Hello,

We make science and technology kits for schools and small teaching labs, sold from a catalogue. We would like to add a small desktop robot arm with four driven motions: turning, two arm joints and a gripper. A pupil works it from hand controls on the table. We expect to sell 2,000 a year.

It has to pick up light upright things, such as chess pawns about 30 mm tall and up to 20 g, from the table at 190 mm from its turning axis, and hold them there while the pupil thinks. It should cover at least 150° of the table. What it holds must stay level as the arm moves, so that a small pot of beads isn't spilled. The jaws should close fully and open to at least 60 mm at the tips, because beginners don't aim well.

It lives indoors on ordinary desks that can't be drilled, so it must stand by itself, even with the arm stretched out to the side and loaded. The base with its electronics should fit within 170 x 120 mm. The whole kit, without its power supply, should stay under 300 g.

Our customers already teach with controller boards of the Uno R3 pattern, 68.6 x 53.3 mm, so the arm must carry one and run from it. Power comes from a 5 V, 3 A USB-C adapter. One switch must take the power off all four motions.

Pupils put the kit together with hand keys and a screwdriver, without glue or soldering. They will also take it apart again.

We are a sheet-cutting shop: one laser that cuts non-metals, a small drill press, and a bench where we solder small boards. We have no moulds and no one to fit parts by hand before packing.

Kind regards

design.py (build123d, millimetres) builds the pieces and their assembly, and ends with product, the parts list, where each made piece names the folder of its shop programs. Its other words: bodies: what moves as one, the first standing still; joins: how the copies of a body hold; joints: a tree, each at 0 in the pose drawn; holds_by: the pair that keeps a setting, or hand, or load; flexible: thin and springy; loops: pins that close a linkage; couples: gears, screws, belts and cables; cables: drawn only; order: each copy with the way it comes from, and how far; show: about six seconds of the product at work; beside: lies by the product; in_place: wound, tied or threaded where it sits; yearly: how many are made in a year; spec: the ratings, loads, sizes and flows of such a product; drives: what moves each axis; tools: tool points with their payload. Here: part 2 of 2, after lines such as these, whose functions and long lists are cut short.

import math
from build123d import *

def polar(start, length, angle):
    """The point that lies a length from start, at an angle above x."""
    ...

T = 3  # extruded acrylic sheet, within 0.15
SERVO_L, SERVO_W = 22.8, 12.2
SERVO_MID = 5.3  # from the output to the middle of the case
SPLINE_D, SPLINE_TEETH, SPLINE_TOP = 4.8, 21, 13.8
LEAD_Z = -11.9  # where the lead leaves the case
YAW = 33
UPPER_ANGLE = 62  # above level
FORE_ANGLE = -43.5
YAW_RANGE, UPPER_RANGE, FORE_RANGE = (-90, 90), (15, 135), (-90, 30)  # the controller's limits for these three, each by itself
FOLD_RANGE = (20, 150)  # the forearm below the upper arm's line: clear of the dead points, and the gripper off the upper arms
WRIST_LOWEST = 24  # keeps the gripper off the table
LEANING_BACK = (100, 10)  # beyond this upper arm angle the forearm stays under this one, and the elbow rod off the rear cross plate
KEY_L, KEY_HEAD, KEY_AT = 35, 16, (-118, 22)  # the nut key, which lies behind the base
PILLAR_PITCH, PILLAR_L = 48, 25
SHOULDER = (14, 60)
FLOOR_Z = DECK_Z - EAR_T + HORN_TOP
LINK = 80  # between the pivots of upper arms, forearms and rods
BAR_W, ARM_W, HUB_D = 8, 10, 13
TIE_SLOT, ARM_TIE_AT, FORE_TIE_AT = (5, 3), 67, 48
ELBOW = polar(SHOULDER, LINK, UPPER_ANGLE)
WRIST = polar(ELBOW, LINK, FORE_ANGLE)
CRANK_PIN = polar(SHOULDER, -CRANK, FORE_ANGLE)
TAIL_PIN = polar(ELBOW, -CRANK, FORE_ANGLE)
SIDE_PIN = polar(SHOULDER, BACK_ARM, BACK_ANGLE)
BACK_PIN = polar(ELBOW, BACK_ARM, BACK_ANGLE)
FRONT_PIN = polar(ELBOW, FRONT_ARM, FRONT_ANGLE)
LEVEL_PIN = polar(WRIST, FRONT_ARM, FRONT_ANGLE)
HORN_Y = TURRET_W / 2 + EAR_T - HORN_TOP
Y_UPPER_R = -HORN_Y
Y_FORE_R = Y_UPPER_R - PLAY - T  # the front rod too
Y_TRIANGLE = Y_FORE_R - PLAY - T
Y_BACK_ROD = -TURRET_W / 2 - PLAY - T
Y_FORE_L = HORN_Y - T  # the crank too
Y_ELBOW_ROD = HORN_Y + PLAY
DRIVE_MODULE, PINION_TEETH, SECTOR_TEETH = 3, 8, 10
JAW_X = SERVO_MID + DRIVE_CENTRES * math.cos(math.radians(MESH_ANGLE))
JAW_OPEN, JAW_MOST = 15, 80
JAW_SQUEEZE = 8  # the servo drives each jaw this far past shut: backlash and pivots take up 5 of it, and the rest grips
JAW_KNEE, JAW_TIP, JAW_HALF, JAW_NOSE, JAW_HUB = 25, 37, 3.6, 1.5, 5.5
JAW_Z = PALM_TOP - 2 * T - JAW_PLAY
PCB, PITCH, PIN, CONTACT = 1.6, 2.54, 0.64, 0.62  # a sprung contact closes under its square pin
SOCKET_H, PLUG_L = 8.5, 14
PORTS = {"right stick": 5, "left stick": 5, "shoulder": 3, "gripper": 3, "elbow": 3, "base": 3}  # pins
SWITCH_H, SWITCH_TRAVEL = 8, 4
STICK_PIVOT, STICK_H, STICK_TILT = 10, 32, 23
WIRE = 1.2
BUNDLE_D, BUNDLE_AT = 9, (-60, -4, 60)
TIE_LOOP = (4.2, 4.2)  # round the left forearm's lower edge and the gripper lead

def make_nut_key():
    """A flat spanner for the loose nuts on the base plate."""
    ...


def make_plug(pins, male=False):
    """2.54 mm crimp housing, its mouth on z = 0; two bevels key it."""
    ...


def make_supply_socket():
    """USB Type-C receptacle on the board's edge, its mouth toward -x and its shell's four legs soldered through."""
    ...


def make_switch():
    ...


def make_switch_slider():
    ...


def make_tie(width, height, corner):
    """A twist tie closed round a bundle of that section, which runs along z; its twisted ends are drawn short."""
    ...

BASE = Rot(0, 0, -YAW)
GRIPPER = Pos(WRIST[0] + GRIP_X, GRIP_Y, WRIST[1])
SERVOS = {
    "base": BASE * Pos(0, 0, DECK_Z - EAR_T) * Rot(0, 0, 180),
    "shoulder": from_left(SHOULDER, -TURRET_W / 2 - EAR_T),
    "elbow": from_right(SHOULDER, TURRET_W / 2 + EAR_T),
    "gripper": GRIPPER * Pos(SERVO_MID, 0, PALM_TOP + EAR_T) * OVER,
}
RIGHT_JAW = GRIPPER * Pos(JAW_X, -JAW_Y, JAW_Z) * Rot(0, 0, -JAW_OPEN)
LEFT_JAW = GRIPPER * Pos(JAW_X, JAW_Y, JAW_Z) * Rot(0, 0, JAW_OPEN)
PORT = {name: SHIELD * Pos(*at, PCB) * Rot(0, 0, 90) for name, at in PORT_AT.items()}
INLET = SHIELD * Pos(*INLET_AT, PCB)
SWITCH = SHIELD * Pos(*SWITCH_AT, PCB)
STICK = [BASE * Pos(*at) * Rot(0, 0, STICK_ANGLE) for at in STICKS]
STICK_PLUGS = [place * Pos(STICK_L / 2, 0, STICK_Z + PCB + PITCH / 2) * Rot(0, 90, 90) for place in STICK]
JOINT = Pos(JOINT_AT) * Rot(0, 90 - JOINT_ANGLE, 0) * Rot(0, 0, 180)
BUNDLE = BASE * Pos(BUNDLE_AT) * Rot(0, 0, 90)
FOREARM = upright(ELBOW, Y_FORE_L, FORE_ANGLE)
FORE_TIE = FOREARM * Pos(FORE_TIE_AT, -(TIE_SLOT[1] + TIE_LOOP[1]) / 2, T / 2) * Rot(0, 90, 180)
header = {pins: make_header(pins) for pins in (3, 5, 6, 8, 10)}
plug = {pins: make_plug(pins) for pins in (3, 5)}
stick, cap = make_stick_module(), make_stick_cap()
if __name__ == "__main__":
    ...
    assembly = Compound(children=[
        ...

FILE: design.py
        *[PORT[name] * header[3] for name in PORTS if PORTS[name] == 3],  # Servo header
        *[PORT[name] * header[5] for name in PORTS if PORTS[name] == 5],  # Stick header
        INLET * make_supply_socket(),  # Supply socket-1
        SWITCH * make_switch(),  # Servo switch-1
        SWITCH * Pos(0, -SWITCH_TRAVEL / 2) * make_switch_slider(),  # Servo switch slider-1
        *[PORT[name] * Pos(0, 0, PITCH) * plug[3] for name in PORTS if PORTS[name] == 3],  # Servo plug
        *[PORT[name] * Pos(0, 0, PITCH) * plug[5] for name in PORTS if PORTS[name] == 5],  # Stick plug
        *[place * plug[5] for place in STICK_PLUGS],  # Stick plug
        *[place * stick for place in STICK],  # Stick module
        *[place * Pos(0, 0, STICK_PIVOT) * cap for place in STICK],  # Stick cap
        BASE * Pos(*KEY_AT) * Rot(0, 0, 90) * make_nut_key(),  # Nut key-1
        JOINT * plug[3],  # Servo plug-5
        JOINT * Rot(0, 180, 0) * make_plug(3, male=True),  # Extension socket-1
        BUNDLE * Rot(0, 0, 45) * make_tie(BUNDLE_D, BUNDLE_D, BUNDLE_D / 2 - 0.1),  # Bundle tie-1
        FORE_TIE * make_tie(*TIE_LOOP, 0.5),  # Forearm tie-1
    ])

# Electrics
#   Supply: a 5 V, 3 A USB-C adapter, into the socket on the shield. It can be neither reversed nor mistaken for the controller's
#   7 to 12 V barrel jack, and two 5k1 resistors ask it for 5 V only. The adapter is not drawn: the wiring ends at the socket.
#   Servo rail: 5 V, 1 A at work and 2.8 A for a moment with all four stalled, through a resettable fuse that holds 1.5 A and trips
#   at 3 A, and the shield's slide switch, which is the only stop.
#   Logic rail: 4.6 V, 60 mA, through its own 0.2 A resettable fuse and a Schottky diode to the controller's 5V pin and both sticks.
#   Base, shoulder, elbow and gripper servos: pins D12, D9, D11 and D10, each by its own three-wire lead (brown ground,
#   red supply, orange signal); the gripper's has a 150 mm extension. Driver and potentiometer are inside each servo.
#   Left stick: A0, A1 and D7. Right stick: A2, A3 and D5. Each has five jumper wires.
LEAD = ("#f07a1c plastic", "#d2401a plastic", "#6e3016 plastic")
DARK_LEAD = ("black plastic", "#7a1c14 plastic", "black plastic")
JUMPERS = ("#1c5a9a plastic", "#1c4a30 plastic", *LEAD[:2], "black plastic")  # push switch, two axes, supply, ground


def spot(place, *at):
    return (place * Pos(*at)).position


def way(place, *direction):
    return spot(place, *direction) - place.position


def wires(colours, stations):
    """Wires that lie side by side along stations (body, point, the flat's direction or None, pitch); the twist is spread between the given directions."""
    points = [Vector(s[1]) for s in stations]
    steps = [(b - a).normalized() for a, b in zip(points, points[1:])]
    heads = [steps[0], steps[0], *[(a + b).normalized() for a, b in zip(steps[1:-2], steps[2:-1])], steps[-1], steps[-1]]
    square = lambda flat, head: (flat - head * flat.dot(head)).normalized()
    flats, last = [stations[0][2]], 0
    for k in range(1, len(points)):
        flats.append(square(flats[-1], heads[k]))
        if stations[k][2] is not None:
            wanted = square(stations[k][2], heads[k])
            twist = math.degrees(math.atan2(flats[k].cross(wanted).dot(heads[k]), flats[k].dot(wanted)))
            for i in range(last + 1, k + 1):
                flats[i] = flats[i].rotate(Axis((0, 0, 0), heads[i]), twist * (i - last) / (k - last))
            last = k
    rounded = lambda v: [round(c, 3) for c in v]
    return [{"d": WIRE, "finish": colour, "through": [[s[0], rounded(p + f * s[3] * (n - (len(colours) - 1) / 2)), rounded(h)] for s, p, f, h in zip(stations, points, flats, heads)]} for n, colour in enumerate(colours)]


def free(body, place, *points):
    return [(body, spot(place, *p), None, WIRE) for p in points]


def flat(body, place, direction, *points):
    return [(body, spot(place, *p), way(place, *direction), WIRE) for p in points]


def out_of_servo(body, name):
    end = SERVO_L / 2 - SERVO_MID
    return flat(body, SERVOS[name], (0, 1, 0), (end - 1, 0, LEAD_Z), (end + 0.5, 0, LEAD_Z))


def into_plug(body, place, side=1):
    return [(body, spot(place, 0, 0, PLUG_L + z), way(place, side, 0, 0), PITCH) for z in (2, -1.4)]


def round_servo(name):
    """A side servo's lead wraps under its case and leaves backward between collar and side plate."""
    return out_of_servo("turret", name) + flat("turret", SERVOS[name], (0, 1, 0), (9.8, 0, -13.2), (11, 0, -16.2), (9.6, 0, -19.2), (6, 0, -20.3), (-5, 0, -17.8), (-14, 0, -18), (-17.8, 0, -16.6), (-19.4, 0, -12.8), (-20, 0, -5), (-21.2, 0, -1), (-24.4, 0, 1), (-29, 0, 1.25))


def to_port(name):
    """Down through the bundle's tie, to a plug on the shield."""
    y = (list(PORTS).index(name) - 2.2) * (WIRE + 0.05)
    return flat("base", BUNDLE, (-1, 0, 0), (0, y, 2), (0, y, -2)) + into_plug("base", PORT[name] * Pos(0, 0, PITCH), -1)


WORLD = Location()
TIED = (FORE_TIE_AT, -BAR_W / 2 - WIRE / 2 - 0.2, T / 2)
cables = [
    *wires(LEAD, out_of_servo("base", "base") + free("base", BASE, (-13, 6, 7.6), (-14, 18, 8), (-16, 34, 10), (-30, 45, 20), (-52, 38, 31), (-62, 20, 47), (-65, 9, 61), (-64, 1, 66)) + to_port("base")),
    *wires(LEAD, round_servo("shoulder") + free("turret", WORLD, (-24, -27.6, 57), (-36, -29, 51), (-45, -28, 56), (-50, -22, 70))
           + free("base", WORLD, (-48, -10, 94), (-56, -4, 100), (-66, 4, 97), (-64, 13, 85), (-57, 23, 73)) + to_port("shoulder")),
    *wires(LEAD, round_servo("elbow") + free("turret", WORLD, (-23, 29, 64), (-21, 35, 73), (-12, 41, 76), (-7, 51, 69), (-10, 57, 55), (-20, 57, 45))
           + free("base", BASE, (-56, 25, 48), (-59, 13, 61), (-61, 3, 66)) + to_port("elbow")),
    *wires(LEAD, out_of_servo("wrist", "gripper") + free("wrist", GRIPPER, (19, 0, 9.5), (23, 1, 11.5), (24, 2, 15.5), (21.5, 3, 19), (15, 4, 20), (2, 6, 18.5), (-8, 9, 13), (-14, 9.5, 8.5), (-20, 12.5, 10))
           + flat("left forearm", FOREARM, (0, 0, 1), (TIED[0] + 3, *TIED[1:]), (TIED[0] - 3, *TIED[1:])) + free("left forearm", WORLD, (75, 9.5, 99), (69, 5, 109), (63, 3, 119))
           + free("upper arm", WORLD, (52, 1, 125), (40, -3, 124), (32, -6, 113), (24, -7, 96), (18, -6, 85), (14, -1, 83), (15, 4, 86), (20, 4, 94), (23, -1, 103))
           + free("turret", WORLD, (17, -7, 109)) + into_plug("turret", JOINT)),
    *wires(DARK_LEAD, into_plug("turret", JOINT * Rot(0, 180, 0), -1)[::-1] + free("turret", WORLD, (-30, -4, 100), (-40, 9, 97))
           + free("base", WORLD, (-50, 24, 93), (-57, 36, 88), (-58, 41, 81), (-55, 38, 74), (-52, 32, 69)) + to_port("gripper")),
    *wires(JUMPERS, into_plug("base", STICK_PLUGS[0])[::-1] + free("base", BASE, (-108, -21, 9), (-106, -18, 20), (-99, -12, 30), (-86, -7, 34), (-77, -5, 45), (-74, -5, 59), (-69, -4, 70), (-61, -4, 72)) + to_port("right stick")),
    *wires(JUMPERS, into_plug("base", STICK_PLUGS[1])[::-1] + free("base", BASE, (-116, 4, 9), (-111, 4, 23), (-98, 3, 30), (-83, 2, 33), (-74, 1, 45), (-71, -1, 59), (-67, -3, 68), (-62, -4, 69)) + to_port("left stick")),
]


def copies(piece, *numbers):
    return [f"{piece}-{n}" for n in numbers]


def forming_screw(length, head="socket cap", in_nut=(0, 0)):
    """A plain M3 machine screw, with a chamfer and no tapping point, that forms its thread in the acrylic; a pillar first runs through a nut."""
    runs = [(0.5, *in_nut), (-0.5, in_nut[1], length)]
    return {"bought": f"{head} screw M3 x {length}, stainless", "material": "stainless steel 304", "finish": "stainless steel",
            "threads": [{"male": True, "d": 3, "pitch": pitch, "from": [0, 0, -start], "to": [0, 0, -end]} for pitch, start, end in runs if end > start]}


def put(what, side=None, travel=20):
    return {"put": what if isinstance(what, list) else [what], **({"from": [round(c, 4) for c in side], "travel": travel} if side else {})}


def hinge(name, on, moves, at, y, **more):
    return {"name": name, "type": "hinge", "on": on, "moves": moves, "at": [at[0], y, at[1]], "axis": [0, -1, 0], **more}


def forearm_limits(upper):
    """The least and the greatest angle of the forearm that the controller allows at this angle of the upper arm."""
    table = math.degrees(math.asin(max((WRIST_LOWEST - SHOULDER[1]) / LINK - math.sin(math.radians(upper)), -1)))
    return max(FORE_RANGE[0], upper - FOLD_RANGE[1], table), min(LEANING_BACK[1] if upper > LEANING_BACK[0] else FORE_RANGE[1], upper - FOLD_RANGE[0])


def arm_to(upper, fore):
    """The two joint values for these angles above level, the forearm's held within the controller's limits."""
    least, greatest = forearm_limits(upper)
    return {"shoulder": upper - UPPER_ANGLE, "elbow": min(max(fore, least), greatest) - FORE_ANGLE}


def pin(between, at, y):
    return {"between": between, "at": [at[0], y, at[1]], "axis": [0, -1, 0]}


UP, DOWN, LEFT, RIGHT, FRONT, BACK = (0, 0, 1), (0, 0, -1), (0, 1, 0), (0, -1, 0), (1, 0, 0), (-1, 0, 0)
CUT = ["Base plate", "Deck", "Collar", "Turret floor", "Side plate", "Cross plate", "Centre support", "Right upper arm", "Left upper arm", "Cross web", "Crank", "Rod", "Left forearm",
       "Right forearm", "Triangle", "Spacer", "Gripper plate", "Gripper collar", "Right wrist", "Left wrist", "Pinion", "Sector", "Right jaw", "Left jaw", "Nut key"]
SERVO = "hobby servo micro 9 g, plastic gears, 5 V 0.7 A, 0.14 N m"
CONTROLLER = "microcontroller board Uno R3, 5 V 50 mA"
THUMB_STICK = "thumb joystick module, two 10k potentiometers and push switch, 5 V"
SLIDE_SWITCH = "slide switch SPDT, 12.7 x 6.9, 4 mm travel, 3 A"
BLACK = {"material": "PBT-GF30", "finish": "black plastic"}
WHITE = {"material": "acetal (POM)", "finish": "white plastic"}
GEARING = SECTOR_TEETH / PINION_TEETH
HEADERS = ["Header 1x6-1", "Header 1x8-1", "Header 1x8-2", "Header 1x10-1"]
PORT_HEADERS = copies("Servo header", 1, 2, 3, 4) + copies("Stick header", 1, 2)
PORT_PLUGS = copies("Servo plug", 1, 2, 3, 4) + copies("Stick plug", 1, 2)
ARM_BACK = polar((0, 0), 1, UPPER_ANGLE + 90)

product = {
    "name": "Acrylic four-servo robot arm",
    "yearly": 2000,
    "pieces": {
        **{name: {"folder": name.lower().replace(" ", "_"), "material": "acrylic", "finish": "frosted clear"} for name in CUT},
        "Shield": {"folder": "shield", "material": "FR4", "finish": "#173a5e plastic"},
        "Servo case": {"bought": SERVO, "material": "PC", "finish": "#1a3aa0 plastic", "grams": 8.3},
        "Servo output": {"bought": SERVO, **WHITE, "grams": 0.7, "threads": [{"male": False, "d": 2, "pitch": 0.4, "from": [0, 0, SPLINE_TOP], "to": [0, 0, SPLINE_TOP - 5]}]},
        "Base horn": {"bought": "servo horn, cross, 21 teeth", **WHITE, "grams": 0.5},
        "Arm horn": {"bought": "servo horn, one arm, 21 teeth", **WHITE, "grams": 0.3},
        "Gripper horn": {"bought": "servo horn, two short arms, 21 teeth", **WHITE, "grams": 0.25},
        "Centre screw": {"bought": "ISO7045 M2x5"},
        "Turret screw": {"bought": "ISO7045 M2x8"},
        "Horn screw": {"bought": "TAPPING 2.2x4.5"},
        "Floor screw": {"bought": "TAPPING 2.2x6.5"},
        **{f"Screw M3x{length}": forming_screw(length) for length in (6, 8, 10, 12, 14, 16)},
        "Pillar screw": forming_screw(PILLAR_L, "countersunk socket", (2, PILLAR_L - 2 * T)),
        "Controller screw": {"bought": "ISO10642 M3x12", "finish": "stainless steel"},
        "Elbow spacer": {"bought": "round spacer M3 x 2, bore 3.2, outside 6, nylon", "material": "PA6", "finish": "natural white nylon", "grams": 0.05},
        "Bolt M3x10": {"bought": "ISO4762 M3x10", "finish": "stainless steel"},
        "Bolt M3x12": {"bought": "ISO4762 M3x12", "finish": "stainless steel"},
        "Nut": {"bought": "ISO4032 M3", "finish": "stainless steel"},
        "Controller": {"bought": CONTROLLER, "material": "FR4", "finish": "#14485e plastic", "grams": 12},
        "Controller parts": {"bought": CONTROLLER, **BLACK, "grams": 8},
        "Controller USB socket": {"bought": CONTROLLER, "material": "brass C260", "finish": "nickel", "grams": 4},
        **{name: {"bought": f"pin header 1x{pins}, 2.54 mm pitch, straight, 3 A", **BLACK, "grams": 0.06 * pins}
           for name, pins in (("Servo header", 3), ("Stick header", 5), ("Header 1x6", 6), ("Header 1x8", 8), ("Header 1x10", 10))},
        "Supply socket": {"bought": "USB-C power socket for boards, 6 contacts, 5 V 3 A", "material": "stainless steel 304", "finish": "nickel", "grams": 0.7},
        "Servo switch": {"bought": SLIDE_SWITCH, "material": "steel DC01", "finish": "nickel", "grams": 1.5},
        "Servo switch slider": {"bought": SLIDE_SWITCH, **BLACK, "grams": 0.1},
        "Servo plug": {"bought": "servo lead plug, 3 poles, 2.54 mm, keyed, 3 A", **BLACK, "grams": 0.4},
        "Extension socket": {"bought": "servo extension lead connector, 3 pins, 2.54 mm, 3 A", **BLACK, "grams": 0.5},
        "Stick plug": {"bought": "jumper lead plug, 5 poles, 2.54 mm, 3 A", **BLACK, "grams": 0.6},  # five single jumper housings side by side
        "Stick module": {"bought": THUMB_STICK, "material": "FR4", "finish": "#2b2f2c plastic", "grams": 8},
        "Stick cap": {"bought": THUMB_STICK, "material": "ABS", "finish": "black plastic", "grams": 2.5},
        **{name: {"bought": "coated twist tie 2.5 x 100, steel wire core", "material": "PA6", "finish": "natural white nylon", "grams": 0.15, "flexible": True} for name in ("Bundle tie", "Forearm tie")},
    },
    "bodies": {
        "base": ["Base plate-1"],
        "turret": ["Servo output-1", "Base horn-1", "Turret screw-1", *copies("Floor screw", 1, 2, 3, 4), "Turret floor-1", *copies("Side plate", 1, 2), *copies("Cross plate", 1, 2), "Centre support-1",
                   *copies("Bolt M3x12", 1, 2, 3, 4), *copies("Nut", 5, 6, 7, 8), *copies("Servo case", 2, 3), *copies("Collar", 2, 3), *copies("Screw M3x10", 3, 4, 5, 6), "Screw M3x8-4", "Servo plug-5", "Extension socket-1"],
        "upper arm": ["Servo output-2", "Arm horn-1", "Centre screw-1", *copies("Horn screw", 1, 2), "Right upper arm-1", "Left upper arm-1", "Cross web-1", *copies("Bolt M3x10", 1, 2),
                      *copies("Nut", 9, 10), "Screw M3x8-1", "Screw M3x10-7", "Screw M3x12-1", "Elbow spacer-1"],
        "crank": ["Servo output-3", "Arm horn-2", "Centre screw-2", *copies("Horn screw", 3, 4), "Crank-1", "Screw M3x8-2"],
        "elbow rod": ["Rod-1"],
        "left forearm": ["Left forearm-1", "Screw M3x8-3", "Forearm tie-1"],
        "right forearm": ["Right forearm-1"],
        "rear rod": ["Rod-2"],
        "triangle": ["Triangle-1", *copies("Spacer", 1, 2), "Screw M3x14-1", "Screw M3x8-5"],
        "front rod": ["Rod-3"],
        "wrist": ["Gripper plate-1", "Right wrist-1", "Left wrist-1", "Gripper collar-1", "Servo case-4", *copies("Screw M3x10", 8, 9, 10, 11), "Screw M3x8-6", *copies("Screw M3x6", 1, 2)],
        "pinion": ["Servo output-4", "Gripper horn-1", "Centre screw-3", *copies("Horn screw", 5, 6), "Pinion-1"],
        "right jaw": ["Right jaw-1", "Sector-1", *copies("Spacer", 3, 4, 5, 6), "Screw M3x16-1", "Screw M3x12-2"],
        "left jaw": ["Left jaw-1", "Screw M3x8-7"],
        "right stick": ["Stick cap-1"],
        "left stick": ["Stick cap-2"],
        "slider": ["Servo switch slider-1"],
    },
    "joins": [
        *[[header, "Shield-1", "solder"] for header in HEADERS + PORT_HEADERS + ["Supply socket-1", "Servo switch-1"]],
        ["Controller parts-1", "Controller-1", "solder"], ["Controller USB socket-1", "Controller-1", "solder"],
        *[[header, "Controller parts-1", "press"] for header in HEADERS],
        *[[plug, header, "press"] for plug, header in zip(PORT_PLUGS, PORT_HEADERS)],
        ["Stick plug-3", "Stick module-1", "press"], ["Stick plug-4", "Stick module-2", "press"], ["Servo plug-5", "Extension socket-1", "press"],
        ["Forearm tie-1", "Left forearm-1", "tie"],
    ],
    "joints": [
        {"name": "base", "type": "hinge", "on": "base", "moves": "turret", "at": [0, 0, FLOOR_Z], "axis": UP, "range": [end - YAW for end in YAW_RANGE]},
        hinge("shoulder", "turret", "upper arm", SHOULDER, Y_UPPER_R, range=[end - UPPER_ANGLE for end in UPPER_RANGE]),
        hinge("elbow", "turret", "crank", SHOULDER, HORN_Y, range=[end - FORE_ANGLE for end in FORE_RANGE]),
        hinge("crank pin", "crank", "elbow rod", CRANK_PIN, Y_ELBOW_ROD),
        hinge("left elbow pin", "upper arm", "left forearm", ELBOW, Y_FORE_L),
        hinge("right elbow pin", "upper arm", "right forearm", ELBOW, Y_FORE_R),
        hinge("triangle pin", "upper arm", "triangle", ELBOW, Y_TRIANGLE),
        hinge("rear rod pin", "turret", "rear rod", SIDE_PIN, Y_BACK_ROD),
        hinge("front rod pin", "triangle", "front rod", FRONT_PIN, Y_FORE_R),
        hinge("wrist", "left forearm", "wrist", WRIST, Y_FORE_L),
        {"name": "gripper", "type": "hinge", "on": "wrist", "moves": "pinion", "at": list(SERVOS["gripper"].position), "axis": UP, "range": [-(JAW_OPEN + JAW_SQUEEZE) * GEARING, (JAW_MOST - JAW_OPEN) * GEARING]},
        {"name": "right jaw", "type": "hinge", "on": "wrist", "moves": "right jaw", "at": list(RIGHT_JAW.position), "axis": UP},
        {"name": "left jaw", "type": "hinge", "on": "wrist", "moves": "left jaw", "at": list(LEFT_JAW.position), "axis": UP},
        {"name": "servos off", "type": "slide", "on": "base", "moves": "slider", "at": list(spot(SWITCH, 0, 0, SWITCH_H)), "axis": list(way(SWITCH, 0, 1, 0)), "range": [0, SWITCH_TRAVEL]},
        *[{"name": name, "type": "ball", "on": "base", "moves": name, "at": list(spot(place, 0, 0, STICK_PIVOT)), "axis": UP, "range": [-STICK_TILT, STICK_TILT], "holds_by": "hand"}
          for name, place in zip(("right stick", "left stick"), STICK)],
    ],
    "loops": [
        pin(["elbow rod", "left forearm"], TAIL_PIN, Y_ELBOW_ROD),
        pin(["rear rod", "triangle"], BACK_PIN, Y_BACK_ROD),
        pin(["front rod", "wrist"], LEVEL_PIN, Y_FORE_R),
        pin(["right forearm", "wrist"], WRIST, Y_FORE_R),
    ],
    "couples": [
        {"follows": "right jaw", "drive": "gripper", "ratio": -1 / GEARING, "between": ["Sector-1", "Pinion-1"]},
        {"follows": "left jaw", "drive": "right jaw", "ratio": -1, "between": ["Left jaw-1", "Right jaw-1"]},
    ],
    # Peak is the servo's stall torque; its maker rates none for steady work, so about a third of it is taken
    # With the full load the shoulder asks up to 0.058 N m, and more than rated below 35 degrees: it picks there, and carries above
    "drives": [{"joint": name, "by": [f"Servo case-{n}", f"Servo output-{n}"], "rated": 0.05, "peak": 0.14, "speed": 500} for n, name in enumerate(SERVOS, 1)],
    "tools": [{"on": "Gripper plate-1", "at": list(spot(GRIPPER, JAW_X + JAW_TIP - 4, 0, JAW_Z + T / 2)), "payload_kg": 0.02}],
    "beside": copies("Stick module", 1, 2) + ["Nut key-1"],
    "cables": cables,
    "order": [
        put("Base plate-1"),
        put(copies("Pillar screw", 1, 2, 3, 4) + copies("Controller screw", 1, 2, 3), DOWN, 30),
        put(copies("Nut", 1, 2, 3, 4) + copies("Spacer", 7, 8, 9), UP, 30),
        put(["Controller-1", "Controller parts-1", "Controller USB socket-1"], UP),
        put(copies("Nut", 11, 12, 13), UP),  # 0.1 N m, which the countersinks bear without crazing
        # Each collar is first threaded over its servo's lead. Its screws go an eighth of a turn past contact: 11 N each, which holds
        # the ears against the stall torque and leaves the collar under 10 MPa
        {"group": "deck", "steps": [put("Deck-1"), put(["Servo case-1", "Servo output-1"], DOWN), put("Collar-1", DOWN), put(copies("Screw M3x10", 1, 2), DOWN)]},
        put("@deck", UP, 30),  # the pillars are turned into it in turn, nuts slack, until their tips are flush, which levels it; the nuts then lock at 0.1 N m
        put("Nut key-1", UP),  # laid aside, now that the nuts on the base plate are tight
        {"group": "shield", "steps": [put("Shield-1"), put(HEADERS, DOWN, 10), put(PORT_HEADERS + ["Supply socket-1"], UP, 10), put(["Servo switch-1", "Servo switch slider-1"], UP, 10)]},
        put("@shield", UP),
        # All four servos are now plugged in and driven to their middle (1.5 ms), before any horn goes on. Each horn then takes the nearest
        # tooth with the turret straight ahead, the upper arm upright, the crank pointing at its side plate's rear pivot hole and the jaws
        # square to each other; the program trims the rest
        put(PORT_PLUGS, UP, 10),
        {"group": "shoulder lever", "steps": [put("Right upper arm-1"), put("Arm horn-1", RIGHT), put(copies("Horn screw", 1, 2), RIGHT)]},
        {"group": "right side", "steps": [put("Side plate-1"), put(["Servo case-2", "Servo output-2"], RIGHT), put("Collar-2", RIGHT), put(copies("Screw M3x10", 3, 4), RIGHT),
                                          put("@shoulder lever", LEFT), put("Centre screw-1", LEFT)]},
        {"group": "elbow lever", "steps": [put("Crank-1"), put("Arm horn-2", LEFT), put(copies("Horn screw", 3, 4), LEFT)]},
        {"group": "left side", "steps": [put("Side plate-2"), put(["Servo case-3", "Servo output-3"], LEFT), put("Collar-3", LEFT), put(copies("Screw M3x10", 5, 6), LEFT),
                                         put("@elbow lever", RIGHT), put("Centre screw-2", RIGHT)]},
        {"group": "support", "steps": [put("Centre support-1"), put("Left upper arm-1", LEFT), put("Screw M3x8-1", RIGHT), put("Cross web-1", RIGHT),
                                       put(copies("Nut", 9, 10), (ARM_BACK[0], 0, ARM_BACK[1]), 8), put("Bolt M3x10-2", LEFT)]},
        {"group": "turret", "steps": [put("Turret floor-1"), put("Base horn-1", DOWN), put(copies("Floor screw", 1, 2, 3, 4), DOWN), put("@support", UP),
                                      put("Cross plate-1", FRONT), put("Cross plate-2", BACK), put(copies("Nut", 5, 7), FRONT), put(copies("Nut", 6, 8), BACK),
                                      put("@right side", RIGHT, 30), put(["Bolt M3x12-1", "Bolt M3x12-2", "Bolt M3x10-1"], RIGHT), put("@left side", LEFT, 30), put(copies("Bolt M3x12", 3, 4), LEFT)]},
        put("@turret", UP, 30),
        put("Turret screw-1", UP, 50),
        # Links and spacers are strung on their pivot screw first. Each pivot screw is turned in until it touches, and eased by three quarters
        # of a turn, a jaw's by half of that
        {"group": "left forearm", "steps": [put("Left forearm-1"), put("Screw M3x10-7", LEFT), put("Elbow spacer-1", RIGHT)]},
        put("@left forearm", LEFT),
        put("Rod-1", UP), put(copies("Screw M3x8", 2, 3), LEFT),
        {"group": "triangle", "steps": [put("Triangle-1"), put("Rod-3", LEFT), put("Screw M3x8-5", LEFT), put("Screw M3x12-1", RIGHT), put("Right forearm-1", LEFT)]},
        put("@triangle", RIGHT),
        {"group": "rear rod", "steps": [put("Rod-2"), put("Screw M3x14-1", RIGHT), put("Spacer-2", LEFT), put("Spacer-1", LEFT)]},
        put("@rear rod", RIGHT), put("Screw M3x8-4", RIGHT),
        {"group": "pinion", "steps": [put("Pinion-1"), put("Gripper horn-1", UP), put(copies("Horn screw", 5, 6), UP)]},
        # Sector, spacers and right jaw are clamped together first, their pivot holes in line; the pivot screw then forms one thread through both
        {"group": "sector", "steps": [put("Sector-1"), put("Screw M3x12-2", DOWN), put(copies("Spacer", 4, 6), UP), put(copies("Spacer", 3, 5), UP), put("Right jaw-1", UP)]},
        {"group": "wrist frame", "steps": [put("Gripper collar-1"), put("Right wrist-1", RIGHT), put("Left wrist-1", LEFT)]},
        {"group": "gripper", "steps": [put("Gripper plate-1"), put(["Servo case-4", "Servo output-4"], UP), put("@wrist frame", UP, 25), put(copies("Screw M3x10", 8, 9, 10, 11), UP, 30),
                                       put("Left jaw-1", DOWN), put("Screw M3x8-7", UP), put("@sector", DOWN), put("Screw M3x16-1", UP),
                                       put("@pinion", DOWN), put("Centre screw-3", DOWN)]},
        put("@gripper", FRONT, 60),
        put(["Screw M3x8-6", "Screw M3x6-1"], RIGHT), put("Screw M3x6-2", LEFT),
        put(["Stick module-1", "Stick cap-1"], UP), put(["Stick module-2", "Stick cap-2"], UP),
        put(copies("Stick plug", 3, 4), way(STICK[0], 1, 0, 0), 10),
        put("Extension socket-1", UP), put("Servo plug-5", way(JOINT, 0, 0, 1), 8),
        {"put": ["Forearm tie-1", "Bundle tie-1"], "in_place": "tied"},
    ],
    "show": [
        {"move": {"gripper": 30, **arm_to(28, -65), "right stick.tilt": 14}, "seconds": 1.2},
        {"move": {"gripper": -JAW_OPEN * GEARING + 2, "right stick.tilt": 0, "left stick.lean": 14}, "seconds": 0.5},
        {"move": {**arm_to(90, 0), "right stick.tilt": -14, "left stick.lean": 0}, "seconds": 1.2},
        {"move": {"base": -95, "right stick.tilt": 0, "right stick.lean": 14}, "seconds": 1.3},
        {"move": {**arm_to(28, -65), "right stick.tilt": 14, "right stick.lean": 0}, "seconds": 1.1},
        {"move": {"gripper": 45, "right stick.tilt": 0, "left stick.lean": -14}, "seconds": 0.5},
        {"move": {"base": 0, "shoulder": 0, "elbow": 0, "gripper": 0, "left stick.lean": 0}, "seconds": 1.2},
    ],
    "spec": {"grams": 292, "volts": 5, "watts": 14},
}
